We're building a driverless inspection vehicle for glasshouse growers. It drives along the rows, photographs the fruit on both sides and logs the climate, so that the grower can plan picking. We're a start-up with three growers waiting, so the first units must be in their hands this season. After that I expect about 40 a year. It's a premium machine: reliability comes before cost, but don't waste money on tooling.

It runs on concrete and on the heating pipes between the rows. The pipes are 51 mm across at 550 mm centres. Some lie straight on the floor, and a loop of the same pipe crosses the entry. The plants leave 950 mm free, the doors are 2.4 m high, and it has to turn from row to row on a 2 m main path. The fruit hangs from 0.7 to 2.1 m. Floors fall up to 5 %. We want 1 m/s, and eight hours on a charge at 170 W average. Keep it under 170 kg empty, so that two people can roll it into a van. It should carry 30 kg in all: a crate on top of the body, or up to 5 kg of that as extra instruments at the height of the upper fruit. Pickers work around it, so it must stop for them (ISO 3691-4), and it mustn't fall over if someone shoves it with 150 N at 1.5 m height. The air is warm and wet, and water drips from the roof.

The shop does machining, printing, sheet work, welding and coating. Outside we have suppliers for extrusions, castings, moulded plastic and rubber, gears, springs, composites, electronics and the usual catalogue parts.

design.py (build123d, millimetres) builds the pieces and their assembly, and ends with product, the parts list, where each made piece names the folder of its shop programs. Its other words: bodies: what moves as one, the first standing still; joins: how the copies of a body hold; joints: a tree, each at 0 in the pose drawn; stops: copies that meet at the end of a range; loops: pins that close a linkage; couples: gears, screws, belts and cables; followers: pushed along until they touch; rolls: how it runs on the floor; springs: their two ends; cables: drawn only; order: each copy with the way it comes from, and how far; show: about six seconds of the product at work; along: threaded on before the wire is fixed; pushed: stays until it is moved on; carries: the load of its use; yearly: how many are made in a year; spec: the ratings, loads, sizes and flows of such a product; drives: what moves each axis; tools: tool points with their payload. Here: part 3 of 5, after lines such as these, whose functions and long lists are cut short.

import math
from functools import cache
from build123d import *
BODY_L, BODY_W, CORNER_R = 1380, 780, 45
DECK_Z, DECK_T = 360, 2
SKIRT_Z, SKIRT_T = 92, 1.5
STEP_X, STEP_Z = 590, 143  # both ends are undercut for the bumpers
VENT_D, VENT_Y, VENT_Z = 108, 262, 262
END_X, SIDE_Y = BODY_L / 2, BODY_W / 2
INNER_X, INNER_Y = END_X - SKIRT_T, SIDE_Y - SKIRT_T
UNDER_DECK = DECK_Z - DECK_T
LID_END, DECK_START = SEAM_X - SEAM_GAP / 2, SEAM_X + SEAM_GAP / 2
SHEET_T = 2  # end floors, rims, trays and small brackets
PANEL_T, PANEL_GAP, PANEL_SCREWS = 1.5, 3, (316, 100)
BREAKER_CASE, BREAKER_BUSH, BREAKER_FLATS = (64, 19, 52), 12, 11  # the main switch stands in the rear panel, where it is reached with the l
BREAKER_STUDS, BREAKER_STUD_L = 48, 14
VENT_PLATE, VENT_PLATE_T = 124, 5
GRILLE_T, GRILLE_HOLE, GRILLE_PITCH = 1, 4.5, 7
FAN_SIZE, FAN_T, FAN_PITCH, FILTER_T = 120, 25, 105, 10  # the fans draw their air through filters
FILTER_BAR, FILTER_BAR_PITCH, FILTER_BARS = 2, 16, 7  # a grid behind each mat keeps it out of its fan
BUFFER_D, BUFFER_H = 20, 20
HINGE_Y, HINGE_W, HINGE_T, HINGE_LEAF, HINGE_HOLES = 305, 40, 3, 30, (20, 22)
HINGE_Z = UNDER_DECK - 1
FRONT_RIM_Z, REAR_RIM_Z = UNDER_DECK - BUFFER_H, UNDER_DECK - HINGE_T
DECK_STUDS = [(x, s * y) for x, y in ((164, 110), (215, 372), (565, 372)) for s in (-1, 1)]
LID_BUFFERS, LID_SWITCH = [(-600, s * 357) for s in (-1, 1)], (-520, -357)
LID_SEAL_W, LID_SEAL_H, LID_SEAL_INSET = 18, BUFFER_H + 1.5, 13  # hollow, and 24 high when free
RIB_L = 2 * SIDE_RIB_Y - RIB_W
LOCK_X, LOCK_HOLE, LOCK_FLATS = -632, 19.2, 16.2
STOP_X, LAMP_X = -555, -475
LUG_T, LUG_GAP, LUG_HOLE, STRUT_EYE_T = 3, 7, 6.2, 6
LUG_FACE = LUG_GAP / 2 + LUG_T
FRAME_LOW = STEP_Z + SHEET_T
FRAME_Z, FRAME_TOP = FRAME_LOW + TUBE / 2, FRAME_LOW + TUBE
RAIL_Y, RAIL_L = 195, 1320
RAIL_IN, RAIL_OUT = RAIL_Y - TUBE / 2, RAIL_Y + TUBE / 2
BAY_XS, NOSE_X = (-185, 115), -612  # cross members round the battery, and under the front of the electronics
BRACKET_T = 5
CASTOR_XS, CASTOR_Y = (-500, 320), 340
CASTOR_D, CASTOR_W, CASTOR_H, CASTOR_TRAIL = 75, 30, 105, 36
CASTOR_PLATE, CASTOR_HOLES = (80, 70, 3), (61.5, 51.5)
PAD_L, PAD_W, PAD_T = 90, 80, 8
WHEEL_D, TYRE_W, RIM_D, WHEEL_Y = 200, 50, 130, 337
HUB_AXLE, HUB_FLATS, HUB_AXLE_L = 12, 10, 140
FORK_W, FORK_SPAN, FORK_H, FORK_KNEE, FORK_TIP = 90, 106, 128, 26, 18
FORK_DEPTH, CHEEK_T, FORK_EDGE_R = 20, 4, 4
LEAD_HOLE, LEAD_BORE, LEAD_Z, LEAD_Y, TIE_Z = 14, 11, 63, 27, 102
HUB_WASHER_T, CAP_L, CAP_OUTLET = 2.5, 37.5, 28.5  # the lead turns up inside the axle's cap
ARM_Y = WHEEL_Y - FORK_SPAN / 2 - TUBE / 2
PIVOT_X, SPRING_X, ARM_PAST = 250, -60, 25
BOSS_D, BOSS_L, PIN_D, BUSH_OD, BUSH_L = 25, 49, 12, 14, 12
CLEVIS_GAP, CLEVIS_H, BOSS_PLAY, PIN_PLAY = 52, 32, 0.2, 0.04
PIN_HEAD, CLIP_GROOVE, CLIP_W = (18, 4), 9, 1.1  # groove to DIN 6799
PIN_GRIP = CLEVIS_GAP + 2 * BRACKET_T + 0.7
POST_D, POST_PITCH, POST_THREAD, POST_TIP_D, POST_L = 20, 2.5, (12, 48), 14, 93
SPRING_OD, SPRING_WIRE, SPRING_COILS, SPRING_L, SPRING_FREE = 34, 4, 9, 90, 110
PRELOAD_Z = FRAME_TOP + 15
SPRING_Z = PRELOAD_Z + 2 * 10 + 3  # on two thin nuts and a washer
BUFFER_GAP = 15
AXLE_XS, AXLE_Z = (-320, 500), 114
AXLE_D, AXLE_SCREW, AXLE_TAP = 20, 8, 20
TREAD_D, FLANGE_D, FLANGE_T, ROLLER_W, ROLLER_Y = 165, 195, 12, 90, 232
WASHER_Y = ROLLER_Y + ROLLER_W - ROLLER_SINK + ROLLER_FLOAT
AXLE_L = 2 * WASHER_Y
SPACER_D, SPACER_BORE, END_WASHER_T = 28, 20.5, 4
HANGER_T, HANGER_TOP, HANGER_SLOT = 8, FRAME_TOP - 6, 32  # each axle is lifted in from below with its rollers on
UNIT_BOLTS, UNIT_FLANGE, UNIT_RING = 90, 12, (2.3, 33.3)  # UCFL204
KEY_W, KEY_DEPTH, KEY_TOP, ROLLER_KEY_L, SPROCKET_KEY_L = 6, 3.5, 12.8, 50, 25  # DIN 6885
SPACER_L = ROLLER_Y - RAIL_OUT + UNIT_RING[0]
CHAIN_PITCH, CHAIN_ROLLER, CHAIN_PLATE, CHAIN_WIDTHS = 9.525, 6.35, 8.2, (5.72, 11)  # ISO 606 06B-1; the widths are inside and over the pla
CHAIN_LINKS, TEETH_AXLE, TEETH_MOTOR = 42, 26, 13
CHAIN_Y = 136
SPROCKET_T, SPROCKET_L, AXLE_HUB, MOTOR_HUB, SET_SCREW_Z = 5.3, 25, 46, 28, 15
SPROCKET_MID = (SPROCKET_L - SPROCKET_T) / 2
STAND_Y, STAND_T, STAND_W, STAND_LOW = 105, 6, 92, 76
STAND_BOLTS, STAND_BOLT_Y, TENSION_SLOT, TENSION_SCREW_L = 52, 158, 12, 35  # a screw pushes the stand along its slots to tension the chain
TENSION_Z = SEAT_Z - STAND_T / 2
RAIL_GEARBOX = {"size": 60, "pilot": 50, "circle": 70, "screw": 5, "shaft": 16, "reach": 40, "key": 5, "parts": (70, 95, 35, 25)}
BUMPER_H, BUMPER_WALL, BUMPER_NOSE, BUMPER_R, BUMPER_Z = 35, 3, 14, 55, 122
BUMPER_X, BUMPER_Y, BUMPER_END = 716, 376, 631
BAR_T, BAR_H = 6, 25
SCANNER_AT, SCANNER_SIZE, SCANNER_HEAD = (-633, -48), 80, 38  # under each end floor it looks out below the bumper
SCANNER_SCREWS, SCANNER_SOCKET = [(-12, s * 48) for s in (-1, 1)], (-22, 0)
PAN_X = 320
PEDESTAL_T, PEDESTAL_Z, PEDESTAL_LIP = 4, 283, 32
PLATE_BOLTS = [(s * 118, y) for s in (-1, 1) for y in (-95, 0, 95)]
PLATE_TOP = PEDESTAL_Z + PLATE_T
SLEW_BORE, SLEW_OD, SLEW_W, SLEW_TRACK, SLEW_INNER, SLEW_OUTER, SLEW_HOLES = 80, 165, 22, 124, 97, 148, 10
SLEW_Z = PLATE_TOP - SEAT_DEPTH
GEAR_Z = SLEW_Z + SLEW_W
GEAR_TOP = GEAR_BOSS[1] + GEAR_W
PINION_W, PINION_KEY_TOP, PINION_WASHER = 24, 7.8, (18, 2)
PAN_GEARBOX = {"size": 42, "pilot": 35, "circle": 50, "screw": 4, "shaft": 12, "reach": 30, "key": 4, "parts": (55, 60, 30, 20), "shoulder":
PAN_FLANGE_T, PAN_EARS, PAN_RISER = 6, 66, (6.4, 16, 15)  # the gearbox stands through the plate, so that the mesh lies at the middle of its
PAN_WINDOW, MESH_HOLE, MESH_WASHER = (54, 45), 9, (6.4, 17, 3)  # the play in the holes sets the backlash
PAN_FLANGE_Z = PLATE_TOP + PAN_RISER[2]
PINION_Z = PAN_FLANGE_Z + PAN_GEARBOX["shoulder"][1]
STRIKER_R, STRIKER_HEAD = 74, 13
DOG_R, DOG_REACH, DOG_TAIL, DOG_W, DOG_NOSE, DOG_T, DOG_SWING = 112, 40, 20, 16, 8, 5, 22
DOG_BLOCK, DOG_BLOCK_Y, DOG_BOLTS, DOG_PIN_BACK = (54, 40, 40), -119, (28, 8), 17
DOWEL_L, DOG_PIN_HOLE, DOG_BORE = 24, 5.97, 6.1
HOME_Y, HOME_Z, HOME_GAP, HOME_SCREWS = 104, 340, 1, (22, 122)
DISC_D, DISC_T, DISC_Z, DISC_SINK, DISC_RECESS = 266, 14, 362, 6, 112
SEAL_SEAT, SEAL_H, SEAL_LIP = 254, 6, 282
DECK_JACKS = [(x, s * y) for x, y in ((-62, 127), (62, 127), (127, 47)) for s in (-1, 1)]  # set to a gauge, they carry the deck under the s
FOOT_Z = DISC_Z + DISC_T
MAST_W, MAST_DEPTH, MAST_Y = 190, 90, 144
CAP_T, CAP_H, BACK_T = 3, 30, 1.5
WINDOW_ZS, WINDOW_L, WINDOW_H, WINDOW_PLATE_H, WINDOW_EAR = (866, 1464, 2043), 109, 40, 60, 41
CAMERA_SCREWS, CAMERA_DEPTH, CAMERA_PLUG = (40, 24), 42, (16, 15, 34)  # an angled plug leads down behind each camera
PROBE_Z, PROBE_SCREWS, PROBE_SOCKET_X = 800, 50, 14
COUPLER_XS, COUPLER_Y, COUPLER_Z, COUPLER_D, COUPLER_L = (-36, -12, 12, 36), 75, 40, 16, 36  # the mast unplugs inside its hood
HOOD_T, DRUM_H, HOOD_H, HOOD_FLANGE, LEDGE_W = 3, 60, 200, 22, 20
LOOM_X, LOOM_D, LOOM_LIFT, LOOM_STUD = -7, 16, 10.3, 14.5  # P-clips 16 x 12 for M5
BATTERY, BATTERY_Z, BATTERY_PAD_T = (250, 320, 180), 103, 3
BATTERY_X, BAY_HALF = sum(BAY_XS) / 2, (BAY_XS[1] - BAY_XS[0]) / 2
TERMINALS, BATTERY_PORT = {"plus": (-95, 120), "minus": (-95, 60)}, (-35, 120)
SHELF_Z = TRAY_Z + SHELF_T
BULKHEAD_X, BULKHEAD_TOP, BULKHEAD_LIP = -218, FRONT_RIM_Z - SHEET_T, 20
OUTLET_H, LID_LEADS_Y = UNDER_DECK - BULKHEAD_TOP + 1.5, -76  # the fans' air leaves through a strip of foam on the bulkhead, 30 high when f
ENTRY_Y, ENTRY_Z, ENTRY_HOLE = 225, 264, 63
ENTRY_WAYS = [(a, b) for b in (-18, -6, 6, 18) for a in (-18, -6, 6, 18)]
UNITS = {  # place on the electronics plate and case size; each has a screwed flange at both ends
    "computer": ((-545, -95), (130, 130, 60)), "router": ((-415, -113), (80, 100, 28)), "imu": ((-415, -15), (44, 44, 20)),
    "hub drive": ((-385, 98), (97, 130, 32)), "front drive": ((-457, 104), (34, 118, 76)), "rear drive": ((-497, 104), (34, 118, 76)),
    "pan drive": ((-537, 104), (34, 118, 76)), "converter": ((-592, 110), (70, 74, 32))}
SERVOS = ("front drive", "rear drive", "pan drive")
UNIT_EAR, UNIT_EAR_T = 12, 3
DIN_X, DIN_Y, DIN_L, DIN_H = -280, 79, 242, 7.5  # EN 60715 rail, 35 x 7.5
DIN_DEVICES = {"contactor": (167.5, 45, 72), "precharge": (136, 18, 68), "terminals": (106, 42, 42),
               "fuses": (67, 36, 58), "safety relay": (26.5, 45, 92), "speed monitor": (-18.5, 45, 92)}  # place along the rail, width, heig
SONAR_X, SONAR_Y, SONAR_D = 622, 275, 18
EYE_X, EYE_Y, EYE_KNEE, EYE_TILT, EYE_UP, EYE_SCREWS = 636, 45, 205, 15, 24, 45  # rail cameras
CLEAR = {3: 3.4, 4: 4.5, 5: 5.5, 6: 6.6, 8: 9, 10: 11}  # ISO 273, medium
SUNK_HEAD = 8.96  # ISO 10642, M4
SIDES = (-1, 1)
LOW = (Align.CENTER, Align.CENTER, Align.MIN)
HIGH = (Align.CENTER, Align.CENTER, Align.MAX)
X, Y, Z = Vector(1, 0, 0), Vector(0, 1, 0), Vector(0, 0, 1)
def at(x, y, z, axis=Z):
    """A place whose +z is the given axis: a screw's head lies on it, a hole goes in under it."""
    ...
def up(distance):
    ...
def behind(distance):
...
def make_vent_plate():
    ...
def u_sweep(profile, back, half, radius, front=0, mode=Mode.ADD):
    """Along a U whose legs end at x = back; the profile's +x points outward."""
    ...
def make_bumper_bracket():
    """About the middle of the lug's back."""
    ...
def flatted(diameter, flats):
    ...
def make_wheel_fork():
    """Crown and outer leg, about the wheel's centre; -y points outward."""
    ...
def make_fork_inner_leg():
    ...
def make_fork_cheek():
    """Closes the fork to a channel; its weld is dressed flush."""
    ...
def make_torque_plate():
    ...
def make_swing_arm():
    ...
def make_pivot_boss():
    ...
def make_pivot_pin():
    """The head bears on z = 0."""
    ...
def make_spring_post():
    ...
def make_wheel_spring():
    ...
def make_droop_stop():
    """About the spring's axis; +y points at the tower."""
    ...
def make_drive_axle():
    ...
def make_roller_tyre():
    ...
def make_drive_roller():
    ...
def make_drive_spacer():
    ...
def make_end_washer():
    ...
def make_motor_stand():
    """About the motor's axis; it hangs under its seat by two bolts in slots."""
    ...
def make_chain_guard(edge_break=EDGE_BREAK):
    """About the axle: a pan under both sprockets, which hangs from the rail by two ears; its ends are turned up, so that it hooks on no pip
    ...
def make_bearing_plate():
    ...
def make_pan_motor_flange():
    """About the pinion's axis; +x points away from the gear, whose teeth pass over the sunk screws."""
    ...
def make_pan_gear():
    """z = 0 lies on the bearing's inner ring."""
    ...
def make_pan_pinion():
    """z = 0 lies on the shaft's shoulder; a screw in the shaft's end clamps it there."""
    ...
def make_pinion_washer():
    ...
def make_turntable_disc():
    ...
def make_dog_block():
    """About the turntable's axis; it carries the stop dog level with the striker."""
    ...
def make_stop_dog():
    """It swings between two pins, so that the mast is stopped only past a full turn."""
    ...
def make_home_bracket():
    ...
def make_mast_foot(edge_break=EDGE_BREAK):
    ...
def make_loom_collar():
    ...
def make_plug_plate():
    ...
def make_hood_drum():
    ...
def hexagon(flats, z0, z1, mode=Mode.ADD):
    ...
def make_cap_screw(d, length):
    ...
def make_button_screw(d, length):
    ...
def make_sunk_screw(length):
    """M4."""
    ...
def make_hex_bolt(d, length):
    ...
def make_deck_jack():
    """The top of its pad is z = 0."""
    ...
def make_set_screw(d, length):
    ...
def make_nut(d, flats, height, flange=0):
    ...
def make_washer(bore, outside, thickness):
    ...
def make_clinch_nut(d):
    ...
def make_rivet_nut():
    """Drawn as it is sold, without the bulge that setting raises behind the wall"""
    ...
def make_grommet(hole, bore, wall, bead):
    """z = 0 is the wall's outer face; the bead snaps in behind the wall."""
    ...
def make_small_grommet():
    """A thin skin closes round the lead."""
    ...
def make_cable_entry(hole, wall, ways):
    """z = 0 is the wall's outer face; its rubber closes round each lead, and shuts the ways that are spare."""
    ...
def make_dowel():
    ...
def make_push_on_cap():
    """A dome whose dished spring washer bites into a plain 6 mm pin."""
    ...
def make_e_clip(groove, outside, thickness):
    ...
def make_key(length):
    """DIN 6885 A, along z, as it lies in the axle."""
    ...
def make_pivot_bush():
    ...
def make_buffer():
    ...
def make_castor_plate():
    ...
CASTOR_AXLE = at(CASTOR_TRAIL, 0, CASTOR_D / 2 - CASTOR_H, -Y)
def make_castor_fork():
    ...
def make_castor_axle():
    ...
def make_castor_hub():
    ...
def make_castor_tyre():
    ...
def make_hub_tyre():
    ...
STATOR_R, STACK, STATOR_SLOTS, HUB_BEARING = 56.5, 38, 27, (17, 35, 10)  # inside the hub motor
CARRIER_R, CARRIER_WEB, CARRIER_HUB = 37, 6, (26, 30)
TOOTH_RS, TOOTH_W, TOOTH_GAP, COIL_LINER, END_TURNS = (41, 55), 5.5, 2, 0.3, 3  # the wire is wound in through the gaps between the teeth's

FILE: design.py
AIR_GAP, POLES, MAGNET_T, MAGNET_GAP, YOKE_T = 0.5, 30, 2, 1, 4
MAGNET_R = STATOR_R + AIR_GAP
YOKE_R = MAGNET_R + MAGNET_T
HUB_ROOM, HUB_FACE = 21, 31
HUB_BACK, BRAKE_D, BRAKE_HUB = 26, 94, (30, 36)  # on the inner side a flat cover leaves room for the brake


@cache
def make_hub_stator():
    """Axle, and the carrier of the laminations; +z points outward."""
    shoulder = FORK_SPAN / 2 - BRACKET_T
    with BuildPart() as stator:
        extrude(flatted(HUB_AXLE, HUB_FLATS), HUB_AXLE_L / 2, both=True)
        disc(HUB_BEARING[0], -shoulder, shoulder)
        disc(CARRIER_HUB[0], -CARRIER_HUB[1] / 2, CARRIER_HUB[1] / 2)
        disc(2 * CARRIER_R, -CARRIER_WEB / 2, CARRIER_WEB / 2)
        disc(6.5, 0, HUB_AXLE_L / 2, Mode.SUBTRACT)  # the lead's way, and the slot where it turns up
        block(-3.25, 3.25, 0, HUB_AXLE, HUB_AXLE_L / 2 - 3.5, HUB_AXLE_L / 2, Mode.SUBTRACT)
    return stator.part


def stator_slots(liner=0):
    """The room between the parallel teeth."""
    with BuildSketch() as slots:
        Circle(TOOTH_RS[1] - liner)
        Circle(TOOTH_RS[0] + liner, mode=Mode.SUBTRACT)
        with PolarLocations(STATOR_R / 2, STATOR_SLOTS, 180 / STATOR_SLOTS):
            Rectangle(STATOR_R, TOOTH_W + 2 * liner, mode=Mode.SUBTRACT)
    return slots.sketch


@cache
def make_hub_laminations():
    """Varnished sheets of 0.5, drawn as one stack"""
    with BuildPart() as laminations:
        with BuildSketch():
            Circle(STATOR_R)
            Circle(CARRIER_R, mode=Mode.SUBTRACT)
            add(stator_slots(), mode=Mode.SUBTRACT)
            with PolarLocations(STATOR_R, STATOR_SLOTS):
                Rectangle(STATOR_R - TOOTH_RS[0], TOOTH_GAP, mode=Mode.SUBTRACT)
        extrude(amount=STACK / 2, both=True)
    return laminations.part


@cache
def make_hub_winding():
    """Each tooth has a coil of 19 turns of two wires 0.8; nine in series make a phase of the star. Drawn as one piece"""
    (inner, outer), end = TOOTH_RS, STACK / 2 + END_TURNS
    with BuildPart() as winding:
        extrude(stator_slots(COIL_LINER), STACK / 2, both=True)
        for side in SIDES:
            revolve(section((inner, side * STACK / 2), (outer, side * STACK / 2), (outer, side * end, 2), (inner, side * end, 2)))
    return winding.part


@cache
def make_hub_magnets():
    """They are glued into the yoke, north and south in turn; drawn as one ring"""
    with BuildPart() as magnets:
        disc(2 * YOKE_R, -STACK / 2, STACK / 2)
        disc(2 * MAGNET_R, -STACK / 2, STACK / 2, Mode.SUBTRACT)
        with PolarLocations(MAGNET_R, POLES):
            Box(1.5 * MAGNET_T, MAGNET_GAP, STACK, mode=Mode.SUBTRACT)
    return magnets.part


@cache
def make_hub_yoke():
    """The steel ring, cast into the rim, that takes the flux from one magnet to the next."""
    with BuildPart() as yoke:
        disc(2 * (YOKE_R + YOKE_T), -STACK / 2, STACK / 2)
        disc(2 * YOKE_R, -STACK / 2, STACK / 2, Mode.SUBTRACT)
    return yoke.part


def make_hub_bearing():
    bore, outside, width = HUB_BEARING
    return make_washer(bore + 0.1, outside, width)


@cache
def make_hub_rotor():
    """Rim and both bright side covers; a hub on the inner one turns the brake's disc."""
    rim, face, room, seat, seal = RIM_D / 2, TYRE_W / 2 - 1, STATOR_R + 3.5, HUB_BEARING[1] / 2, HUB_BEARING[0] / 2 + 0.2
    hub, reach, deep, hollow = BRAKE_HUB[0] / 2, BRAKE_HUB[1], HUB_BACK - HUB_BEARING[2], STACK / 2 + END_TURNS + 1
    outer = [(rim, face + 1), (rim - 1, face + 1), (rim - 1, face), (rim - 9, face), (rim - 9, face + 2), (rim - 22, HUB_FACE + 1), (seal, HUB_FACE + 1),
             (seal, HUB_FACE), (seat, HUB_FACE), (seat, HUB_ROOM), (room, HUB_ROOM)]
    inner = [(rim, face), (rim - 9, face), (rim - 14, HUB_BACK + 1), (hub, HUB_BACK + 1), (hub, reach), (seal, reach),
             (seal, HUB_BACK), (seat, HUB_BACK), (seat, deep), (seat + 6, deep), (seat + 6, HUB_ROOM), (room, HUB_ROOM)]
    with BuildPart() as rotor:
        revolve(section(*((r, -z) for r, z in inner[::-1]), *outer))
        add(make_hub_yoke(), mode=Mode.SUBTRACT)
        for side in SIDES:  # both covers are hollowed over the winding's ends
            revolve(section((CARRIER_R, 0), (STATOR_R, 0), (STATOR_R, side * HUB_ROOM), (STATOR_R - 3, side * hollow), (CARRIER_R, side * hollow)), mode=Mode.SUBTRACT)
        with Locations(*(place for side in SIDES for place in ring_of(RIM_D - 10, 6, side * face, 15))):
            Cylinder(3.2, 3.6)  # the covers' screw heads
    return rotor.part


@cache
def make_hub_brake():
    """Its springs close it; it is fast on the axle, and its disc is not drawn"""
    back, front, bore, room = FORK_SPAN / 2 - BRACKET_T - 0.5, HUB_BACK + 2, HUB_BEARING[0] / 2, BRAKE_HUB[0] / 2 + 0.2
    with BuildPart() as brake:
        revolve(section((bore, -back), (BRAKE_D / 2, -back, 2), (BRAKE_D / 2, -front), (room, -front), (room, -BRAKE_HUB[1] - 1), (bore, -BRAKE_HUB[1] - 1)))
    return brake.part


def make_axle_cap():
    with BuildPart() as cap:
        revolve(section((10.2, 0), (12, 0), (12, 14), (10, 18), (9.5, CAP_L, 6), (0, CAP_L), (0, CAP_L - 4.5), (6.2, CAP_L - 4.5), (6.2, 11.5), (10.2, 11.5)))
        with BuildSketch(Plane.XZ):  # the lead leaves upward
            with Locations((0, CAP_OUTLET - 4)):
                SlotOverall(15, 6.4, rotation=90)
        extrude(amount=-14, mode=Mode.SUBTRACT)
    return cap.part


def make_bearing_unit_housing():
    with BuildPart() as housing:
        with BuildSketch():
            Circle(30)
            with Locations(*ring_of(UNIT_BOLTS, 2)):
                Circle(11.5)
            make_hull()
        extrude(amount=UNIT_FLANGE)
        disc(56, UNIT_FLANGE, 25.5)
        disc(28.3, 0, 25.5, Mode.SUBTRACT)
        disc(44, 0, 6.5, Mode.SUBTRACT)
        disc(40, 23.5, 25.5, Mode.SUBTRACT)
        holes(ring_of(UNIT_BOLTS, 2, UNIT_FLANGE), 12, UNIT_FLANGE)
    return housing.part


UNIT_SET_SCREW = at(AXLE_D / 2 + 6, 0, 29.4, X)


def make_bearing_unit_ring():
    with BuildPart() as ring:
        disc(28.2, *UNIT_RING)
        disc(AXLE_D, *UNIT_RING, Mode.SUBTRACT)
        holes([UNIT_SET_SCREW], 6, 10)
    return ring.part


def sprocket(teeth, bore, hub, key, key_top, screw):
    """ISO 606; a tooth gap and the keyway lie on +x."""
    pitch_r, seat = CHAIN_PITCH / 2 / math.sin(math.pi / teeth), 0.51 * CHAIN_ROLLER
    tip, flank, mouth = pitch_r + 0.2 * CHAIN_PITCH, polar(seat, 125), (0.24 * CHAIN_PITCH, 0.52 * CHAIN_PITCH)
    with BuildPart() as wheel:
        with BuildSketch():
            Circle(tip)
            with PolarLocations(pitch_r, teeth):
                Circle(seat, mode=Mode.SUBTRACT)
                add(outline(flank, (flank[0], -flank[1]), (mouth[0], -mouth[1]), mouth), mode=Mode.SUBTRACT)
        extrude(amount=SPROCKET_T / 2, both=True)
        disc(hub, 0, SPROCKET_L - SPROCKET_T / 2)
        disc(bore, -SPROCKET_L, SPROCKET_L, Mode.SUBTRACT)
        block(0, key_top, -key / 2, key / 2, -SPROCKET_L, SPROCKET_L, Mode.SUBTRACT)
        holes([at(hub / 2, 0, SET_SCREW_Z, X)], screw, hub / 2)
    return wheel.part


def make_axle_sprocket():
    return sprocket(TEETH_AXLE, AXLE_D, AXLE_HUB, KEY_W, KEY_TOP, 6)


def make_motor_sprocket():
    return sprocket(TEETH_MOTOR, RAIL_GEARBOX["shaft"], MOTOR_HUB, RAIL_GEARBOX["key"], 10.3, 5)


def make_chain():
    inside, outside = (width / 2 for width in CHAIN_WIDTHS)
    with BuildPart() as chain:
        with BuildSketch(Plane.XY.offset(inside), Plane.XY.offset(-outside)):  # the side plates
            with Locations(*CHAIN_PINS):
                Circle(CHAIN_PLATE / 2)
            with Locations(*(Location((a + b) / 2, math.degrees(math.atan2((b - a).Y, (b - a).X))) for a, b in zip(CHAIN_PINS, CHAIN_PINS[1:] + CHAIN_PINS[:1]))):
                Rectangle(CHAIN_PITCH - 3, CHAIN_PLATE - 1.2)
        extrude(amount=outside - inside)
        with Locations(*CHAIN_PINS):
            Cylinder(CHAIN_ROLLER / 2, inside + outside)
    return chain.part


def square_case(size, z0, z1):
    half, cut = size / 2, 0.44 * size
    extrude(Pos(0, 0, z0) * outline((half, cut), (cut, half), (-cut, half), (-half, cut), (-half, -cut), (-cut, -half), (cut, -half), (half, -cut)), z1 - z0)


def make_gearbox(unit):
    """The output flange is z = 0; gearbox, motor, brake and encoder hang under it in that order."""
    size, length = unit["size"], unit["parts"][0]
    with BuildPart() as gearbox:
        square_case(size, -12, 0)
        disc(size - 1, 14 - length, -12)
        square_case(size, -length, 14 - length)
        disc(unit["pilot"] - 0.03, 0, 3)
        disc(unit["shaft"] + 0.1, -20, 3, Mode.SUBTRACT)
        holes(ring_of(unit["circle"], 4, start=45), unit["screw"], 12)
    return gearbox.part


def make_gearbox_shaft(unit):
    key, radius = unit["key"], unit["shaft"] / 2
    with BuildPart() as shaft:
        disc(unit["shaft"], -19.9, unit["reach"])
        block(0, radius + 0.4 * key, -key / 2, key / 2, 0.3 * unit["reach"], unit["reach"] - 2)
        if "shoulder" in unit:
            disc(unit["shoulder"][0], 3.2, unit["shoulder"][1])
            holes([up(unit["reach"])], 4, 11)  # DIN 332 D
    return shaft.part


def stage(unit, index):
    top = -sum(unit["parts"][:index])
    return top - unit["parts"][index], top


def make_servo_motor(unit):
    low, top = stage(unit, 1)
    with BuildPart() as motor:
        square_case(unit["size"] - 2, low, top)
        block(0, unit["size"] / 2 + 8, -9, 9, low + 4, low + 26)  # power socket
    return motor.part


def make_servo_brake(unit):
    with BuildPart() as brake:
        disc(unit["size"] - 4, *stage(unit, 2))
    return brake.part


def make_servo_encoder(unit):
    low, top = stage(unit, 3)
    with BuildPart() as encoder:
        disc(unit["size"] - 6, low, top)
        block(0, unit["size"] / 2 + 8, -7, 7, low + 3, top - 3)  # signal socket
    return encoder.part


def slew_ring(edge, side):
    """One ring, from the rollers' track to its edge; the rollers are drawn as a ridge on the inner one"""
    track, middle, roller = SLEW_TRACK / 2 + side * 0.25, SLEW_W / 2, 6.2
    return section((edge, 1), (edge - side, 0), (track, 0), (track, middle - roller), (track + roller, middle), (track, middle + roller),
                   (track, SLEW_W), (edge - side, SLEW_W), (edge, SLEW_W - 1))


def make_slewing_outer_ring():
    with BuildPart() as ring:
        revolve(slew_ring(SLEW_OD / 2, 1))
        holes(ring_of(SLEW_OUTER, SLEW_HOLES, SLEW_W), CLEAR[5], SLEW_W)
        holes(ring_of(SLEW_OUTER, SLEW_HOLES, SLEW_W), 9.5, 5.4)
    return ring.part

def make_slewing_inner_ring():
    with BuildPart() as ring:
        revolve(slew_ring(SLEW_BORE / 2, -1))
        holes(ring_of(SLEW_INNER, SLEW_HOLES, SLEW_W), 5, SLEW_W)
    return ring.part


def make_v_ring():
    """z = 0 is the deck. Drawn free: it is stretched onto its seat, and the deck lifts its lip by 1 mm."""
    seat, low, lip = 0.98 * SEAL_SEAT / 2, DISC_Z - DECK_Z, SEAL_LIP / 2
    with BuildPart() as ring:
        revolve(section((seat, low), (seat + 6, low), (lip - 2, -1), (lip, -1), (lip, 2), (DISC_D / 2, low + SEAL_H), (seat, low + SEAL_H)))
    return ring.part


# ---------------------------------------------------------------- bought fittings

def hinge_leaf(side, knuckles):
    top = UNDER_DECK - HINGE_Z
    block(side * 3.2, side * HINGE_LEAF, -HINGE_W / 2, HINGE_W / 2, top - HINGE_T, top)
    for y0, y1 in knuckles:
        block(0, side * 4, y0, y1, top - HINGE_T, top)
        with Locations(at(0, (y0 + y1) / 2, 0, Y)):
            Cylinder(3, y1 - y0)
    return [Pos(side * HINGE_HOLES[0], s * HINGE_HOLES[1] / 2, top) for s in SIDES]


def make_hinge_body_leaf():
    with BuildPart() as leaf:
        with Locations(*hinge_leaf(1, [(-9.8, 9.8)])):
            CounterSinkHole(2.2, SUNK_HEAD / 2, counter_sink_angle=90)
        Cylinder(1.5, HINGE_W, rotation=(90, 0, 0))
    return leaf.part


def make_hinge_lid_leaf():
    with BuildPart() as leaf:
        holes(hinge_leaf(-1, [(-HINGE_W / 2, -10), (10, HINGE_W / 2)]), CLEAR[5], HINGE_T)
        Cylinder(1.55, HINGE_W, rotation=(90, 0, 0), mode=Mode.SUBTRACT)
    return leaf.part


def strut_eye():
    Cylinder(6, STRUT_EYE_T)
    block(0, 16, -3, 3, -STRUT_EYE_T / 2, STRUT_EYE_T / 2)
    holes([up(STRUT_EYE_T / 2)], 6.1, STRUT_EYE_T)


def make_gas_spring_tube():
    with BuildPart() as tube:
        strut_eye()
        with Locations(at(16, 0, 0, X)):
            Cylinder(7.5, 130, align=LOW)
        holes([at(146, 0, 0, X)], 6.1, 122)
    return tube.part


def make_gas_spring_rod():
    with BuildPart() as rod:
        strut_eye()
        with Locations(at(16, 0, 0, X)):
            Cylinder(3, 124, align=LOW)
    return rod.part


LOCK_BARREL, LOCK_CAM_T = DECK_Z - FRONT_RIM_Z + SHEET_T + 0.8, 4  # the cam passes under the rim with 0.8 to spare


def make_lock_body():
    with BuildPart() as body:
        with BuildSketch():
            RectangleRounded(36, 140, 14)
        extrude(amount=6)
        fillet(body.edges().group_by(Axis.Z)[-1], 3)
        with BuildSketch(Plane.XY.offset(6)):
            RectangleRounded(22, 116, 8)
        extrude(amount=2.5)
        block(-20, 20, -14, -12.5, 6, 9, Mode.SUBTRACT)  # between the handle and its push button
        extrude(flatted(LOCK_HOLE - 0.2, LOCK_FLATS - 0.2), 0.2 - LOCK_BARREL)
        disc(13.1, -LOCK_BARREL, 9, Mode.SUBTRACT)
    return body.part


def make_lock_plug():
    with BuildPart() as plug:
        disc(13, -LOCK_BARREL, 8.5)
        disc(16, 8.5, 9.5)
        block(-4, 4, -1, 1, -6, 9.5, Mode.SUBTRACT)
        block(-4, 4, -4, 4, 0.2 - LOCK_BARREL - LOCK_CAM_T, -LOCK_BARREL)  # drives the cam
        holes([behind(LOCK_BARREL + LOCK_CAM_T)], 4, 11)
    return plug.part


def make_lock_cam():
    with BuildPart() as cam:
        with BuildSketch(Plane.XY.offset(-LOCK_BARREL)):
            with Locations((-14, 0)):
                RectangleRounded(46, 19, 5)
            Rectangle(8.1, 8.1, mode=Mode.SUBTRACT)
        extrude(amount=-LOCK_CAM_T)
    return cam.part


def key_blank(blade):
    """A flat key whose bow lies toward +y of the origin."""
    with BuildSketch() as key:
        with Locations((0, 12)):
            RectangleRounded(21, 20, 6)
        with Locations((0, 3 - blade / 2)):
            Rectangle(8, blade + 6)
        with Locations((0, 17)):
            Circle(2.2, mode=Mode.SUBTRACT)
    return key.sketch


def make_lock_keys():
    """The key in the lock, with its ring and the spare key that lies against the lid."""
    with BuildPart() as keys:
        extrude(Plane.XZ * Pos(0, 9.5) * key_blank(15), 1, both=True)
        with Locations(Location((-2, -4, 21.5), (70, 0, 0)) * Rot(0, 55, 0)):
            Torus(10.5, 0.9)
        extrude(Plane((-21, -19, 9.5), x_dir=(1, -1, 0), z_dir=(-0.2, -0.2, 1)) * key_blank(21), 1, both=True)
    return keys.part


def operator(bezel, height, depth):
    """A 22 mm panel operator: z = 0 is the panel's face."""
    revolve(section((0, height), (bezel / 2, height, 0.9), (bezel / 2, 0), (11, 0), (11, -14), (10, -14), (10, -depth), (0, -depth)))


def make_stop_button_body():
    with BuildPart() as body:
        operator(27, 11, 28)
        disc(18.1, 2, 11, Mode.SUBTRACT)
        revolve(section((9.4, -16), (10, -16), (10, -18), (9.4, -18)), mode=Mode.SUBTRACT)  # the contact block snaps in here
    return body.part


def make_stop_button_head():
    with BuildPart() as head:
        revolve(section((0, 6), (9, 6), (9, 15), (13.7, 15), (13.7, 10), (15.5, 10), (15.5, 23), (20, 25), (20, 31, 3), (0, 32)))
    return head.part


def make_stop_button_contacts():
    with BuildPart() as contacts:
        block(-15, 15, -15, 15, -32, -28)
        disc(24, -28, -25)
        disc(20.2, -28, -25, Mode.SUBTRACT)
        for side in SIDES:
            block(side * 0.2, side * 10, -19, 19, -52, -32)
            catch = ((10.1, -28), (11.5, -28), (11.5, -16.1), (10.1, -16.1), (9.5, -17.5), (9.5, -18), (10.1, -18))
            extrude(Plane.XZ * outline(*((side * x, z) for x, z in catch)), 2, both=True)
    return contacts.part


def make_key_switch():
    with BuildPart() as switch:
        operator(28, 7, 40)
        block(-1, 1, -4, 4, -9, 7, Mode.SUBTRACT)
    return switch.part


def make_power_key():
    with BuildPart() as key:
        extrude(Plane.YZ * Pos(0, 9) * key_blank(17), 1, both=True)
    return key.part


def make_key_fob():
    with BuildPart() as fob:
        with Locations((0, -7.4, 26)):
            Torus(7.4, 1)
        block(-2.5, 2.5, -39, -14.8, 25, 27)
        with BuildSketch(Plane.XY.offset(26)):
            with Locations((0, -61)):
                RectangleRounded(28, 48, 10)
        extrude(amount=3.5, both=True)
    return fob.part


def make_start_button():
    with BuildPart() as button:
        operator(25, 2.2, 36)
        disc(17, 2.2, 2.5)
    return button.part


def make_charge_socket():
    with BuildPart() as socket:
        operator(28, 8, 26)  # with its dust cap on
    return socket.part


LAMP_D, LAMP_TIERS = 50, (22, 54, 84)


def make_lamp_base():
    with BuildPart() as base:
        operator(LAMP_D - 5, 9, 16)
        disc(LAMP_D, 8, LAMP_TIERS[0])
    return base.part


def make_lamp_lens():
    with BuildPart() as lens:
        disc(LAMP_D, *LAMP_TIERS[:2])
    return lens.part


def make_lamp_buzzer():
    low, top, r = *LAMP_TIERS[1:], LAMP_D / 2
    with BuildPart() as buzzer:
        revolve(section((0, low), (r, low), (r, low + 11), (r - 1, low + 11), (r - 1, low + 13), (r, low + 13), (r, top, 2), (0, top)))
    return buzzer.part


def make_aerial():
    with BuildPart() as aerial:
        revolve(section((0, 0), (15, 0), (15, 5, 2), (4.5, 14), (2.5, 43), (1.1, 44), (1.1, 138), (2, 140), (1.5, 150), (0, 150)))
    return aerial.part


def make_safety_edge():
    """A hollow D with shut ends, whose foot grips the bar; the contact strip inside is not drawn"""
    half, groove, floor, back = BUMPER_H / 2, BAR_H / 2, BAR_T - BUMPER_H / 2, BUMPER_X - BUMPER_END
    skin = [(floor, groove), (-half, groove), (-half, half, 2), (-5, half), (-4, half - 1), (half, half - 1, BUMPER_NOSE)]
    room = [(floor + BUMPER_WALL, half - 1 - BUMPER_WALL), (half - BUMPER_WALL, half - 1 - BUMPER_WALL, BUMPER_NOSE - BUMPER_WALL)]
    skin, room = (outline(*side, *((u, -z, *rest) for u, z, *rest in side[::-1])) for side in (skin, room))
    with BuildPart() as edge:
        u_sweep(skin, back, BUMPER_Y, BUMPER_R)
        u_sweep(room, back - BUMPER_WALL, BUMPER_Y, BUMPER_R, mode=Mode.SUBTRACT)
    return edge.part


def make_lid_seal():
    """On z = 0; drawn nearly as the lid squeezes it"""
    half, wall = LID_SEAL_W / 2, 1.5
    skin, room = (outline((t - half, t), (half - t, t), (half - t, LID_SEAL_H - t, 8 - t), (t - half, LID_SEAL_H - t, 8 - t)) for t in (0, wall))
    with BuildPart() as seal:
        for profile, mode in ((skin, Mode.ADD), (room, Mode.SUBTRACT)):
            u_sweep(profile, LID_END - 2, SIDE_Y - LID_SEAL_INSET, CORNER_R - LID_SEAL_INSET, LID_SEAL_INSET - END_X, mode)
    return seal.part


def make_outlet_filter():
    """On z = 0, between the lid's side ribs; the lid's leads lie in its notch. Drawn nearly as the lid squeezes it"""
    half = RIB_L / 2 - 0.5
    with BuildPart() as strip:
        block(2 * SKIRT_T, BULKHEAD_LIP, -half, half, 0, OUTLET_H)
        block(0, BULKHEAD_LIP, LID_LEADS_Y - 10, LID_LEADS_Y + 9, 6, OUTLET_H, Mode.SUBTRACT)
    return strip.part


@cache
def make_filter_frame():
    with BuildPart() as frame:
        with BuildSketch():
            RectangleRounded(FAN_SIZE, FAN_SIZE, 6)
            Circle(VENT_D / 2 + 2, mode=Mode.SUBTRACT)
        extrude(amount=FILTER_T)
        with Locations((0, 0, FILTER_T)):
            with GridLocations(FILTER_BAR_PITCH, 0, FILTER_BARS, 1):
                Box(FILTER_BAR, FAN_SIZE, FILTER_BAR, align=HIGH)
        holes(grid(FAN_PITCH, FAN_PITCH, FILTER_T), CLEAR[4], FILTER_T)
    return frame.part


@cache
def make_filter_mat():
    with BuildPart() as mat:
        disc(VENT_D + 4, 0, FILTER_T - FILTER_BAR)
    return mat.part


@cache
def make_fan_frame():
    with BuildPart() as frame:
        with BuildSketch():
            RectangleRounded(FAN_SIZE, FAN_SIZE, 6)
            Circle(FAN_SIZE / 2 - 2.2, mode=Mode.SUBTRACT)
        extrude(amount=FAN_T)
        disc(42, FAN_T - 3.4, FAN_T)
        with Locations((0, 0, FAN_T)):
            with PolarLocations(0, 2):
                Box(FAN_SIZE - 2, 4, 3.4, align=HIGH)
                Box(4, FAN_SIZE - 2, 3.4, align=HIGH)
        with BuildSketch(Plane.XY.offset(FAN_T)):  # finger guard
            for radius in range(53, 22, -6):
                Circle(radius + 0.8)
                Circle(radius - 0.8, mode=Mode.SUBTRACT)
        extrude(amount=-2)
        holes(grid(FAN_PITCH, FAN_PITCH, FAN_T), 4.3, FAN_T)
    return frame.part


@cache
def make_fan_rotor():
    with BuildPart() as rotor:
        disc(42, 1, FAN_T - 3.4)
        with Locations(*(Rot(0, 0, 360 * k / 7) * Pos(36, 0, 11) * Rot(35, 0, 0) for k in range(7))):
            Box(39, 27, 1.2)
    return rotor.part


# ---------------------------------------------------------------- bought electrics

def make_battery():
    length, width, height = BATTERY
    with BuildPart() as battery:
        Box(*BATTERY, align=LOW)
        fillet(battery.edges(), 5)
        for side in SIDES:  # grips
            block(-50, 50, side * (width / 2 - 18), side * width / 2, height - 50, height - 22, Mode.SUBTRACT)
        with Locations(*((x - BATTERY_X, y, height) for x, y in TERMINALS.values())):
            Cylinder(11, 14, align=LOW)
        with Locations((BATTERY_PORT[0] - BATTERY_X, BATTERY_PORT[1], height)):
            Cylinder(6, 6, align=LOW)  # M12 socket of its charge counter
    return battery.part


def make_main_breaker():
    """z = 0 is the panel's face. Its toggle stands in a sealed bush, whose flats keep it from turning; two studs take the leads' lugs."""
    length, width, depth = BREAKER_CASE
    with BuildPart() as breaker:
        with Locations(up(-PANEL_T)):
            Box(length, width, depth, align=HIGH)
        fillet(breaker.edges().filter_by(Axis.Z), 2)
        extrude(up(-PANEL_T) * flatted(BREAKER_BUSH, BREAKER_FLATS), PANEL_T + 8)
        with Locations(up(6) * Rot(0, 10, 0)):
            Cone(2, 2.8, 14, align=LOW)
        with Locations(*ring_of(BREAKER_STUDS, 2, -PANEL_T - depth)):
            Cylinder(3, BREAKER_STUD_L, align=HIGH)
    return breaker.part


def cased_unit(name, fins=0):
    """A case on a flange with two screw holes; along its +x edge a row of keyed sockets faces up."""
    length, width, height = UNITS[name][1]
    with BuildPart() as unit:
        Box(length, width, height - 6, align=LOW)
        fillet(unit.edges().filter_by(Axis.Z), 3)
        Box(0.7 * length, width + 2 * UNIT_EAR, UNIT_EAR_T, align=LOW)
        holes([Pos(0, s * (width + UNIT_EAR) / 2, UNIT_EAR_T) for s in SIDES], CLEAR[4], UNIT_EAR_T)
        with Locations((length / 2 - 10, 0, height - 6)):
            with GridLocations(0, SOCKET_PITCH, 1, SOCKETS[name]):
                Box(12, SOCKET_PITCH - 3, 6, align=LOW)
        if fins:
            with Locations((-10, 0, height - 6)):
                with GridLocations((length - 32) / fins, 0, fins, 1):
                    Box(2, width - 8, 6, align=LOW)
    return unit.part


SOCKET_PITCH = 11
SOCKETS = {"computer": 10, "router": 3, "imu": 1, "hub drive": 11, "converter": 3, **dict.fromkeys(SERVOS, 10)}


def make_computer():
    return cased_unit("computer", 12)


def make_router():
    return cased_unit("router")


def make_inertial_unit():
    return cased_unit("imu")


def make_hub_drive():
    return cased_unit("hub drive", 8)


def make_servo_drive():
    return cased_unit(SERVOS[0])


def make_converter():
    return cased_unit("converter", 5)


def make_din_rail():
    with BuildPart() as rail:
        extrude(Plane.XZ * bent([(-17.5, DIN_H - 1), (-13.5, DIN_H - 1), (-13.5, 0), (13.5, 0), (13.5, DIN_H - 1), (17.5, DIN_H - 1)], 1, 0.5), DIN_L / 2, both=True)
        holes([Pos(0, s * (DIN_L / 2 - 8), 1) for s in SIDES], CLEAR[4], 1)
    return rail.part


def make_din_device(name):
    """A modular case with terminal shoulders at both ends, and two catches under the rail's lips."""
    _, width, height = DIN_DEVICES[name]
    half = [(17.6, 0), (17.6, -1), (17, -1), (18, -3), (19, -3), (19, 0), (42, 0), (42, 0.65 * height), (23, 0.65 * height), (23, height)]
    with BuildPart() as device:
        extrude(Plane.XZ * outline(*half[1:], *((-x, z) for x, z in half[:0:-1]), (-17.6, 0), half[0]), width / 2, both=True)
    return device.part


@cache
def make_ultrasonic_sensor():
    """A threaded barrel; its fixed collar bears on z = 0 and its face looks along +z."""
    with BuildPart() as sensor:
        disc(SONAR_D, -45, 12)
        hexagon(24, 0, 4)
    return sensor.part


def make_home_sensor():
    """A threaded barrel between two nuts, which set its gap to the striker."""
    with BuildPart() as sensor:
        disc(8, -20, HOME_Y - STRIKER_R - STRIKER_HEAD / 2 - HOME_GAP)
    return sensor.part


@cache
def make_scanner_body():
    """It hangs under z = 0, and its M12 socket stands up through the floor."""
    with BuildPart() as body:
        with BuildSketch():
            RectangleRounded(SCANNER_SIZE, SCANNER_SIZE, 10)
        extrude(amount=-SCANNER_HEAD)
        with BuildSketch():
            with Locations((SCANNER_SCREWS[0][0], 0)):
                SlotCenterToCenter(2 * SCANNER_SCREWS[1][1], 16, rotation=90)
        extrude(amount=-UNIT_EAR_T)
        holes([Pos(x, y) for x, y in SCANNER_SCREWS], CLEAR[4], UNIT_EAR_T)
        with Locations(SCANNER_SOCKET):
            Cylinder(7.5, 14, align=LOW)
    return body.part


@cache
def make_scanner_hood():
    r = SCANNER_SIZE / 2
    with BuildPart() as hood:
        revolve(section((0, -SCANNER_HEAD), (r - 10, -SCANNER_HEAD), (r - 4, 6 - SCANNER_SIZE), (r - 4, -SCANNER_SIZE, 3), (0, -SCANNER_SIZE)))
    return hood.part


def make_lid_switch():
    """A threaded barrel between two nuts; z = 0 is the rim."""
    with BuildPart() as switch:
        disc(12, -30, 11)
    return switch.part


def make_lid_magnet():
    with BuildPart() as magnet:
        disc(16, -6, 0)
    return magnet.part


@cache
def make_mast_coupler():
    """A threaded barrel with a socket at each end; its collar bears on z = 0."""
    with BuildPart() as coupler:
        disc(COUPLER_D, -COUPLER_L / 2, COUPLER_L / 2)
        disc(COUPLER_D + 4, 0, 3)
    return coupler.part


def make_rail_camera():
    with BuildPart() as camera:
        with BuildSketch():
            SlotOverall(90, 25)
        extrude(amount=25)
        holes([Pos(x, 0, 25) for x in (-30, -15, 20, 32)], 8, 0.6)
        holes([at(s * EYE_SCREWS / 2, 0, 0, -Z) for s in SIDES], 3, 6)
    return camera.part


def make_crop_camera():
    """With its angled plug screwed on."""
    shelf, back, (width, depth, length) = SHEET_T - WINDOW_PLATE_H / 2, SHEET_T + 0.5 + CAMERA_DEPTH, CAMERA_PLUG
    with BuildPart() as camera:
        block(LOOM_X - width / 2, LOOM_X + width / 2, back, back + depth, width / 2 - length, width / 2)
        fillet(camera.edges().filter_by(Axis.Y), 4)
        with BuildSketch(Plane.XZ.offset(-SHEET_T - 0.5)):
            SlotOverall(115, 44)
        extrude(amount=-CAMERA_DEPTH)
        block(-28, 28, CAMERA_SCREWS[1] - 12, CAMERA_SCREWS[1] + 12, shelf, 0)
        holes(CAMERA_SCREW_PLACES, 4, 11)
    return camera.part


def make_camera_glass():
    with BuildPart() as glass:
        with BuildSketch(Plane.XZ):
            SlotOverall(WINDOW_L - 1, WINDOW_H - 1)
        extrude(amount=-SHEET_T - 0.5)
        holes([at(x, 0, 0, -Y) for x in (-32, -8, 22)], 13, 0.4)
    return glass.part


def make_climate_probe():
    """A stack of louvres on a foot; y = 0 lies on the mast's back."""
    with BuildPart() as probe:
        block(-PROBE_SCREWS / 2 - 7, PROBE_SCREWS / 2 + 7, 0, 8, -10, 10)
        block(-8, 8, 8, 30, -8, 8)
        with Locations(at(PROBE_SOCKET_X, 0, 0, -Y)):
            Cylinder(4, 10, align=LOW)  # M8 socket, inside the mast
        with Locations((0, 30, 0)):
            Cylinder(10, 80)
            with Locations(*((0, 0, z) for z in (-38, -27, -16, 16, 27, 38))):
                Cone(21, 13, 6)
        holes([at(s * PROBE_SCREWS / 2, 0, 0, -Y) for s in SIDES], 4, 8)
    return probe.part


# ---------------------------------------------------------------- assembly

HUBS = [wheel * Rot(90, 0, 0) for wheel in WHEELS]
CASTOR_WHEELS = [castor * CASTOR_AXLE for castor in CASTORS]
RAIL_SHAFTS = within(RAIL_MOTORS, [Rot(0, 0, 180 - MOTOR_PHASE)])
TENSIONERS = within(DRIVES, [TENSION_HOLE])
PAN_FLANGE, PLATE = PAN * PAN_MOTOR * up(PAN_FLANGE_Z), PAN * Pos(0, 0, PLATE_TOP)
DOG = PLATE * Pos(0, -DOG_R, DOG_BLOCK[2])
PANELS, FILTERS = within(ENDS, [PANEL]), within(VENTS, [up(VENT_PLATE_T + GRILLE_T)])
FANS, SCANNERS = within(FILTERS, [up(FILTER_T)]), within(ENDS, [SCANNER])
SWITCH = Pos(*LID_SWITCH, FRONT_RIM_Z)
BUMPERS = within(ENDS, [Pos(-BUMPER_X, 0, BUMPER_Z)])
SONARS = within(ENDS, [at(-SONAR_X, s * SONAR_Y, STEP_Z, -Z) for s in SIDES])
LUG_PAIR = [up(LUG_FACE), up(-LUG_GAP / 2)]
STUD_CLIPS = [*within([MAST], MAST_CLIPS), PAN * PEDESTAL_CLIP]
NUT_CLIPS = [*STUD_CLIPS, PAN * FIXED_CLIP]
LOOM_CLIPS = [*NUT_CLIPS, PAN * TURNING_CLIP]
DECK_STUD_PLACES = [at(x, y, UNDER_DECK, -Z) for x, y in DECK_STUDS]
LOCK, STOP, LAMP = (Pos(x, 0, DECK_Z) for x in (LOCK_X, STOP_X, LAMP_X))
HOME = at(PAN_X, HOME_Y, HOME_Z, -Y)
PACK = Pos(BATTERY_X, 0, BATTERY_Z)
DIN_PLACES = {name: Pos(DIN_X, y, SHELF_Z + DIN_H) for name, (y, _, _) in DIN_DEVICES.items()}
BREAKER = PANELS[1] * BREAKER_PLACE
PROBE = MAST * Pos(0, MAST_Y + MAST_DEPTH + BACK_T, PROBE_Z)


if __name__ == "__main__":
    across, upright = Rot(0, 0, 90), Rot(0, 90, 0)
    assembly = Compound(children=[
        Pos(0, -RAIL_Y, FRAME_Z) * make_left_rail(),  # Left rail-1
        Pos(0, RAIL_Y, FRAME_Z) * make_right_rail(),  # Right rail-1
        *[Pos(x, 0, FRAME_Z) * across * make_cross_member() for x in (*CASTOR_XS, NOSE_X)],  # Cross member
        *[Pos(x, 0, FRAME_Z) * across * make_bay_member() for x in BAY_XS],  # Bay member
        *[Pos(x, s * (RAIL_OUT + INNER_Y) / 2, FRAME_Z) * across * make_outrigger() for x in CASTOR_XS for s in SIDES],  # Outrigger
        *[p * up((FRAME_LOW - CASTOR_H + PAD_T) / 2) * upright * make_castor_post() for p in CASTORS],  # Castor post
        *[p * make_castor_pad() for p in CASTORS],  # Castor pad
        *[at(x, y, AXLE_Z, -Y) * make_drive_hanger() for x in AXLE_XS for y in (-RAIL_OUT, RAIL_OUT + HANGER_T)],  # Drive hanger
        *[p * make_clevis() for p in PIVOTS],  # Clevis
        *[p * make_spring_tower() for p in TOWERS],  # Spring tower
        *[PAN * p * make_pedestal() for p in ENDS],  # Pedestal
        *[PAN * Pos(x, y, PEDESTAL_Z) * behind(PEDESTAL_T) * make_clinch_nut(6) for x, y in PLATE_BOLTS],  # Pedestal nut
        *[p * make_motor_seat() for p in DRIVES],  # Motor seat
        *[p * make_tension_lug() for p in DRIVES],  # Tension lug
        *[STRUT_PINS[0] * p * make_strut_post() for p in LUG_PAIR],  # Strut post
        *[p * make_end_floor() for p in ENDS],  # End floor
        *[p * behind(SHEET_T) * make_clinch_nut(4) for p in within(SCANNERS, SCANNER_SCREW_PLACES)],  # Floor nut
        HERE * make_left_skirt(),  # Left skirt-1
        HERE * make_right_skirt(),  # Right skirt-1
        *[p * make_arch_liner() for p in ARCHES],  # Arch liner
        *[p * make_arch_liner_leg() for p in within(ARCHES, ENDS)],  # Arch liner leg
        HERE * make_left_wheel_well(),  # Left wheel well-1
        HERE * make_right_wheel_well(),  # Right wheel well-1
        HERE * make_bulkhead(),  # Bulkhead-1
        HERE * make_front_rim(),  # Front rim-1
        HERE * make_rear_rim(),  # Rear rim-1
        *[p * behind(HINGE_T + SHEET_T) * make_clinch_nut(4) for p in HINGE_SCREWS],  # Rim nut
        *[p * make_recess_tray() for p in PANELS],  # Recess tray
        *[p * behind(PANEL_T + SHEET_T) * make_clinch_nut(4) for p in within(PANELS, grid(*PANEL_SCREWS))],  # Tray nut
        *[p * make_vent_plate() for p in VENTS],  # Vent plate
        *[p * make_bumper_bracket() for p in TABS],  # Bumper bracket
        *[p * make_rivet_nut() for p in RAIL_NUTS + BAY_NUTS],  # Rivet nut
        *[p * make_cable_entry(ENTRY_HOLE, SKIRT_T, ENTRY_WAYS) for p in ENTRIES],  # Cable entry
        *[p * make_grommet(LEAD_HOLE, 8.2, SKIRT_T, 2) for p in POLE_LEAD_HOLES],  # Bulkhead grommet
        *[p * make_grommet(LEAD_HOLE, LEAD_BORE, BRACKET_T, 0.8) for p in within(WHEELS, FORK_LEAD_HOLES)],  # Fork grommet
        *[p * make_small_grommet() for p in (*within(ENDS, [FLOOR_HOLE]), LID_HOLE)],  # Small grommet

        *[p * make_castor_plate() for p in CASTORS],  # Castor plate
        *[p * make_castor_fork() for p in CASTORS],  # Castor fork
        *[p * make_castor_axle() for p in CASTOR_WHEELS],  # Castor axle
        *[p * make_castor_hub() for p in CASTOR_WHEELS],  # Castor hub
        *[p * make_castor_tyre() for p in CASTOR_WHEELS],  # Castor tyre
        *[p * behind(CASTOR_PLATE[2]) * make_hex_bolt(8, 12) for p in within(CASTORS, grid(*CASTOR_HOLES))],  # Castor bolt, thread lock

        *[Pos((PIVOT_X + SPRING_X) / 2, s * ARM_Y, FRAME_Z) * make_swing_arm() for s in SIDES],  # Swing arm
        *[p * make_pivot_boss() for p in PIVOTS],  # Pivot boss
        *[p * make_wheel_fork() for p in WHEELS],  # Wheel fork
        *[p * at(0, FORK_SPAN / 2, 0, -Y) * make_fork_inner_leg() for p in WHEELS],  # Fork inner leg
        *[p * make_fork_cheek() for p in within(WHEELS, [at(x, 0, 0, X) for x in (-FORK_W / 2, FORK_W / 2 - CHEEK_T)])],  # Fork cheek
        *[p * up(FRAME_TOP) * make_spring_post() for p in TOWERS],  # Spring post
        *[p * make_pivot_bush() for p in within(PIVOTS, [up(BOSS_L / 2), behind(BOSS_L / 2)])],  # Pivot bush
        *[p * up(CLEVIS_GAP / 2 + BRACKET_T) * make_pivot_pin() for p in PIVOTS],  # Pivot pin
        *[p * behind(PIN_GRIP - CLEVIS_GAP / 2 - BRACKET_T) * make_e_clip(CLIP_GROOVE, 18.5, CLIP_W) for p in PIVOTS],  # Pivot clip
        *[p * make_nut(POST_D, 30, 10) for p in within(TOWERS, [up(PRELOAD_Z), up(PRELOAD_Z + 10)])],  # Preload nut
        *[p * up(SPRING_Z - 3) * make_washer(21, 37, 3) for p in TOWERS],  # Spring seat washer
        *[p * up(SPRING_Z) * make_wheel_spring() for p in TOWERS],  # Wheel spring
        *[p * behind(-SPRING_Z - SPRING_L) * make_buffer() for p in TOWERS],  # Bump buffer
        *[p * make_droop_stop() for p in TOWERS],  # Droop stop
        *[p * up(FRAME_LOW - BUFFER_GAP - BUFFER_H) * make_buffer() for p in TOWERS],  # Droop buffer
        *[p * make_cap_screw(6, 12) for p in within(TOWERS, DROOP_SCREW_PLACES)],  # Droop stop screw, thread lock
        *[p * make_hub_stator() for p in HUBS],  # Hub stator
        *[p * make_hub_laminations() for p in HUBS],  # Hub laminations
        *[p * make_hub_winding() for p in HUBS],  # Hub winding
        *[p * make_hub_magnets() for p in HUBS],  # Hub magnets
        *[p * make_hub_yoke() for p in HUBS],  # Hub yoke
        *[p * make_hub_brake() for p in HUBS],  # Hub brake
        *[p * make_hub_bearing() for p in within(HUBS, [up(HUB_ROOM), up(-HUB_BACK)])],  # Hub bearing
        *[p * make_hub_rotor() for p in HUBS],  # Hub rotor
        *[p * make_hub_tyre() for p in HUBS],  # Hub tyre

        *[p * at(0, FORK_SPAN / 2, 0, -Y) * make_torque_plate() for p in WHEELS],  # Torque plate
        *[p * TORQUE_SCREW * make_cap_screw(5, 10) for p in WHEELS],  # Torque plate screw, thread lock
        *[p * up(FORK_SPAN / 2) * make_washer(12.5, 27, HUB_WASHER_T) for p in HUBS],  # Hub axle washer
        *[p * make_nut(HUB_AXLE, 18, 10.8) for p in within(HUBS, [up(FORK_SPAN / 2 + HUB_WASHER_T), behind(FORK_SPAN / 2 + BRACKET_T)])],  # Hub axle nut
        *[p * up(FORK_SPAN / 2 + HUB_WASHER_T) * make_axle_cap() for p in HUBS],  # Axle cap

        *[p * make_drive_axle() for p in DRIVE_AXLES],  # Drive axle
        *[p * make_bearing_unit_housing() for p in BEARING_UNITS],  # Bearing unit housing
        *[p * make_bearing_unit_ring() for p in BEARING_UNITS],  # Bearing unit ring
        *[p * UNIT_SET_SCREW * make_set_screw(6, 6) for p in BEARING_UNITS],  # Bearing unit set screw
        *[p * make_hex_bolt(10, 20) for p in within(BEARING_UNITS, ring_of(UNIT_BOLTS, 2, UNIT_FLANGE))],  # Bearing unit bolt
        *[p * up(ROLLER_Y - SPACER_L) * make_drive_spacer() for p in AXLE_ENDS],  # Drive spacer
        *[p * up(ROLLER_Y) * make_drive_roller() for p in AXLE_ENDS],  # Drive roller
        *[p * up(ROLLER_Y) * make_roller_tyre() for p in AXLE_ENDS],  # Roller tyre
        *[p * up((AXLE_L - ROLLER_KEY_L) / 2) * make_key(ROLLER_KEY_L) for p in AXLE_ENDS],  # Roller key
        *[p * up(WASHER_Y) * make_end_washer() for p in AXLE_ENDS],  # End washer
        *[p * up(WASHER_Y + END_WASHER_T) * make_button_screw(AXLE_SCREW, 20) for p in AXLE_ENDS],  # Axle end screw, thread lock
        *[p * up(SPROCKET_MID - CHAIN_Y) * make_key(SPROCKET_KEY_L) for p in DRIVE_AXLES],  # Sprocket key
        *[p * make_axle_sprocket() for p in AXLE_SPROCKETS],  # Axle sprocket
        *[p * at(22.5, 0, SET_SCREW_Z, X) * make_set_screw(6, 10) for p in AXLE_SPROCKETS],  # Axle sprocket set screw
        *[p * make_motor_sprocket() for p in MOTOR_SPROCKETS],  # Motor sprocket
        *[p * at(15, 0, SET_SCREW_Z, X) * make_set_screw(5, 5) for p in MOTOR_SPROCKETS],  # Motor sprocket set screw
        *[p * make_chain() for p in CHAINS],  # Chain
        *[p * make_motor_stand() for p in STANDS],  # Motor stand
        *[p * make_washer(8.4, 16, 1.6) for p in within(STANDS, STAND_BOLT_PLACES)],  # Stand washer
        *[p * up(1.6) * make_hex_bolt(8, 16) for p in within(STANDS, STAND_BOLT_PLACES)],  # Stand bolt
        *[p * at(STAND_W / 2 + TENSION_SCREW_L, STAND_BOLT_Y, TENSION_Z, X) * make_hex_bolt(6, TENSION_SCREW_L) for p in STANDS],  # Tension screw
        *[p * make_nut(6, 10, 5.2) for p in TENSIONERS],  # Tension lock nut
        *[p * make_gearbox(RAIL_GEARBOX) for p in RAIL_MOTORS],  # Rail gearbox
        *[p * make_gearbox_shaft(RAIL_GEARBOX) for p in RAIL_SHAFTS],  # Rail gearbox shaft
        *[p * make_servo_motor(RAIL_GEARBOX) for p in RAIL_MOTORS],  # Rail motor
        *[p * make_servo_brake(RAIL_GEARBOX) for p in RAIL_MOTORS],  # Rail brake
        *[p * make_servo_encoder(RAIL_GEARBOX) for p in RAIL_MOTORS],  # Rail encoder
        *[p * make_cap_screw(5, 16) for p in within(RAIL_MOTORS, ring_of(RAIL_GEARBOX["circle"], 4, STAND_T, 45))],  # Rail gearbox screw
        *[p * make_chain_guard() for p in DRIVES],  # Chain guard
        *[p * make_cap_screw(5, 16) for p in within(DRIVES, GUARD_SCREWS)],  # Guard screw

        PAN * up(PEDESTAL_Z) * make_bearing_plate(),  # Bearing plate-1
        *[PLATE * Pos(x, y) * make_cap_screw(6, 20) for x, y in PLATE_BOLTS],  # Bearing plate screw
        *[PAN * Pos(x, y, UNDER_DECK) * make_deck_jack() for x, y in DECK_JACKS],  # Deck jack
        *[PLATE * Pos(x, y) * make_nut(6, 10, 5.2) for x, y in DECK_JACKS],  # Deck jack nut
        PAN * up(SLEW_Z) * make_slewing_outer_ring(),  # Slewing outer ring-1
        PAN * up(SLEW_Z) * make_slewing_inner_ring(),  # Slewing inner ring-1
        *[PAN * p * make_cap_screw(5, 25) for p in ring_of(SLEW_OUTER, SLEW_HOLES, GEAR_Z - 5.4)],  # Outer ring screw
        PAN * up(GEAR_Z) * make_pan_gear(),  # Pan gear-1
        PAN * Pos(0, STRIKER_R, GEAR_Z + GEAR_TOP) * make_cap_screw(8, 16),  # Striker screw-1
        PAN_FLANGE * make_pan_motor_flange(),  # Pan motor flange-1
        *[p * up(PLATE_TOP) * make_washer(*PAN_RISER) for p in within([PAN * PAN_MOTOR], PAN_EAR_PLACES)],  # Pan riser
        *[p * behind(-PEDESTAL_Z) * make_washer(*MESH_WASHER) for p in within([PAN * PAN_MOTOR], PAN_EAR_PLACES)],  # Pan flange washer
        *[p * behind(MESH_WASHER[2] - PEDESTAL_Z) * make_cap_screw(6, 40) for p in within([PAN * PAN_MOTOR], PAN_EAR_PLACES)],  # Pan flange screw
        PAN_FLANGE * make_gearbox(PAN_GEARBOX),  # Pan gearbox-1
        PINION * up(PAN_FLANGE_Z) * make_gearbox_shaft(PAN_GEARBOX),  # Pan gearbox shaft-1
        PAN_FLANGE * make_servo_motor(PAN_GEARBOX),  # Pan motor-1
        PAN_FLANGE * make_servo_brake(PAN_GEARBOX),  # Pan brake-1
        PAN_FLANGE * make_servo_encoder(PAN_GEARBOX),  # Pan encoder-1
        *[PAN_FLANGE * p * make_sunk_screw(12) for p in ring_of(PAN_GEARBOX["circle"], 4, PAN_FLANGE_T, 45)],  # Pan gearbox screw
        PINION * up(PINION_Z) * make_pan_pinion(),  # Pan pinion-1
        PINION * up(PINION_Z + PINION_W) * make_pinion_washer(),  # Pinion washer-1
        PINION * up(PINION_Z + PINION_W + PINION_WASHER[1]) * make_cap_screw(4, 12),  # Pinion screw, thread lock-1
        PLATE * make_dog_block(),  # Dog block-1
        *[PAN * up(PEDESTAL_Z) * p * make_cap_screw(6, 25) for p in DOG_BLOCK_BOLTS],  # Dog block screw
        *[PLATE * p * up(DOG_BLOCK[2] + DOG_T + 1 - DOWEL_L) * make_dowel() for p in DOG_PINS],  # Stop pin
        DOG * up(DOG_T + 4 - DOWEL_L) * make_dowel(),  # Dog pivot-1
        DOG * make_stop_dog(),  # Stop dog-1
        DOG * up(DOG_T + 0.4) * make_push_on_cap(),  # Dog cap-1
        PLATE * make_home_bracket(),  # Home bracket-1
        *[PLATE * p * up(SHEET_T) * make_cap_screw(4, 8) for p in HOME_SCREW_PLACES],  # Home bracket screw
        HOME * make_home_sensor(),  # Home sensor-1
        *[HOME * p * make_nut(8, 13, 4) for p in (HERE, behind(SHEET_T))],  # Home sensor nut
        PAN * up(DISC_Z) * make_turntable_disc(),  # Turntable disc-1
        PAN * up(DECK_Z) * make_v_ring(),  # V-ring seal-1
        *[PAN * p * make_cap_screw(5, 65) for p in ring_of(SLEW_INNER, SLEW_HOLES, FOOT_Z - DISC_SINK)],  # Inner ring screw

        MAST * make_mast_foot(),  # Mast foot-1
        MAST * make_loom_collar(),  # Loom collar-1
        MAST * make_plug_plate(),  # Plug plate-1
        *[MAST * p * make_mast_coupler() for p in COUPLERS],  # Mast coupler
        *[MAST * p * behind(HOOD_T) * make_nut(COUPLER_D, 19, 3) for p in COUPLERS],  # Coupler nut
        MAST * make_hood_drum(),  # Hood drum-1
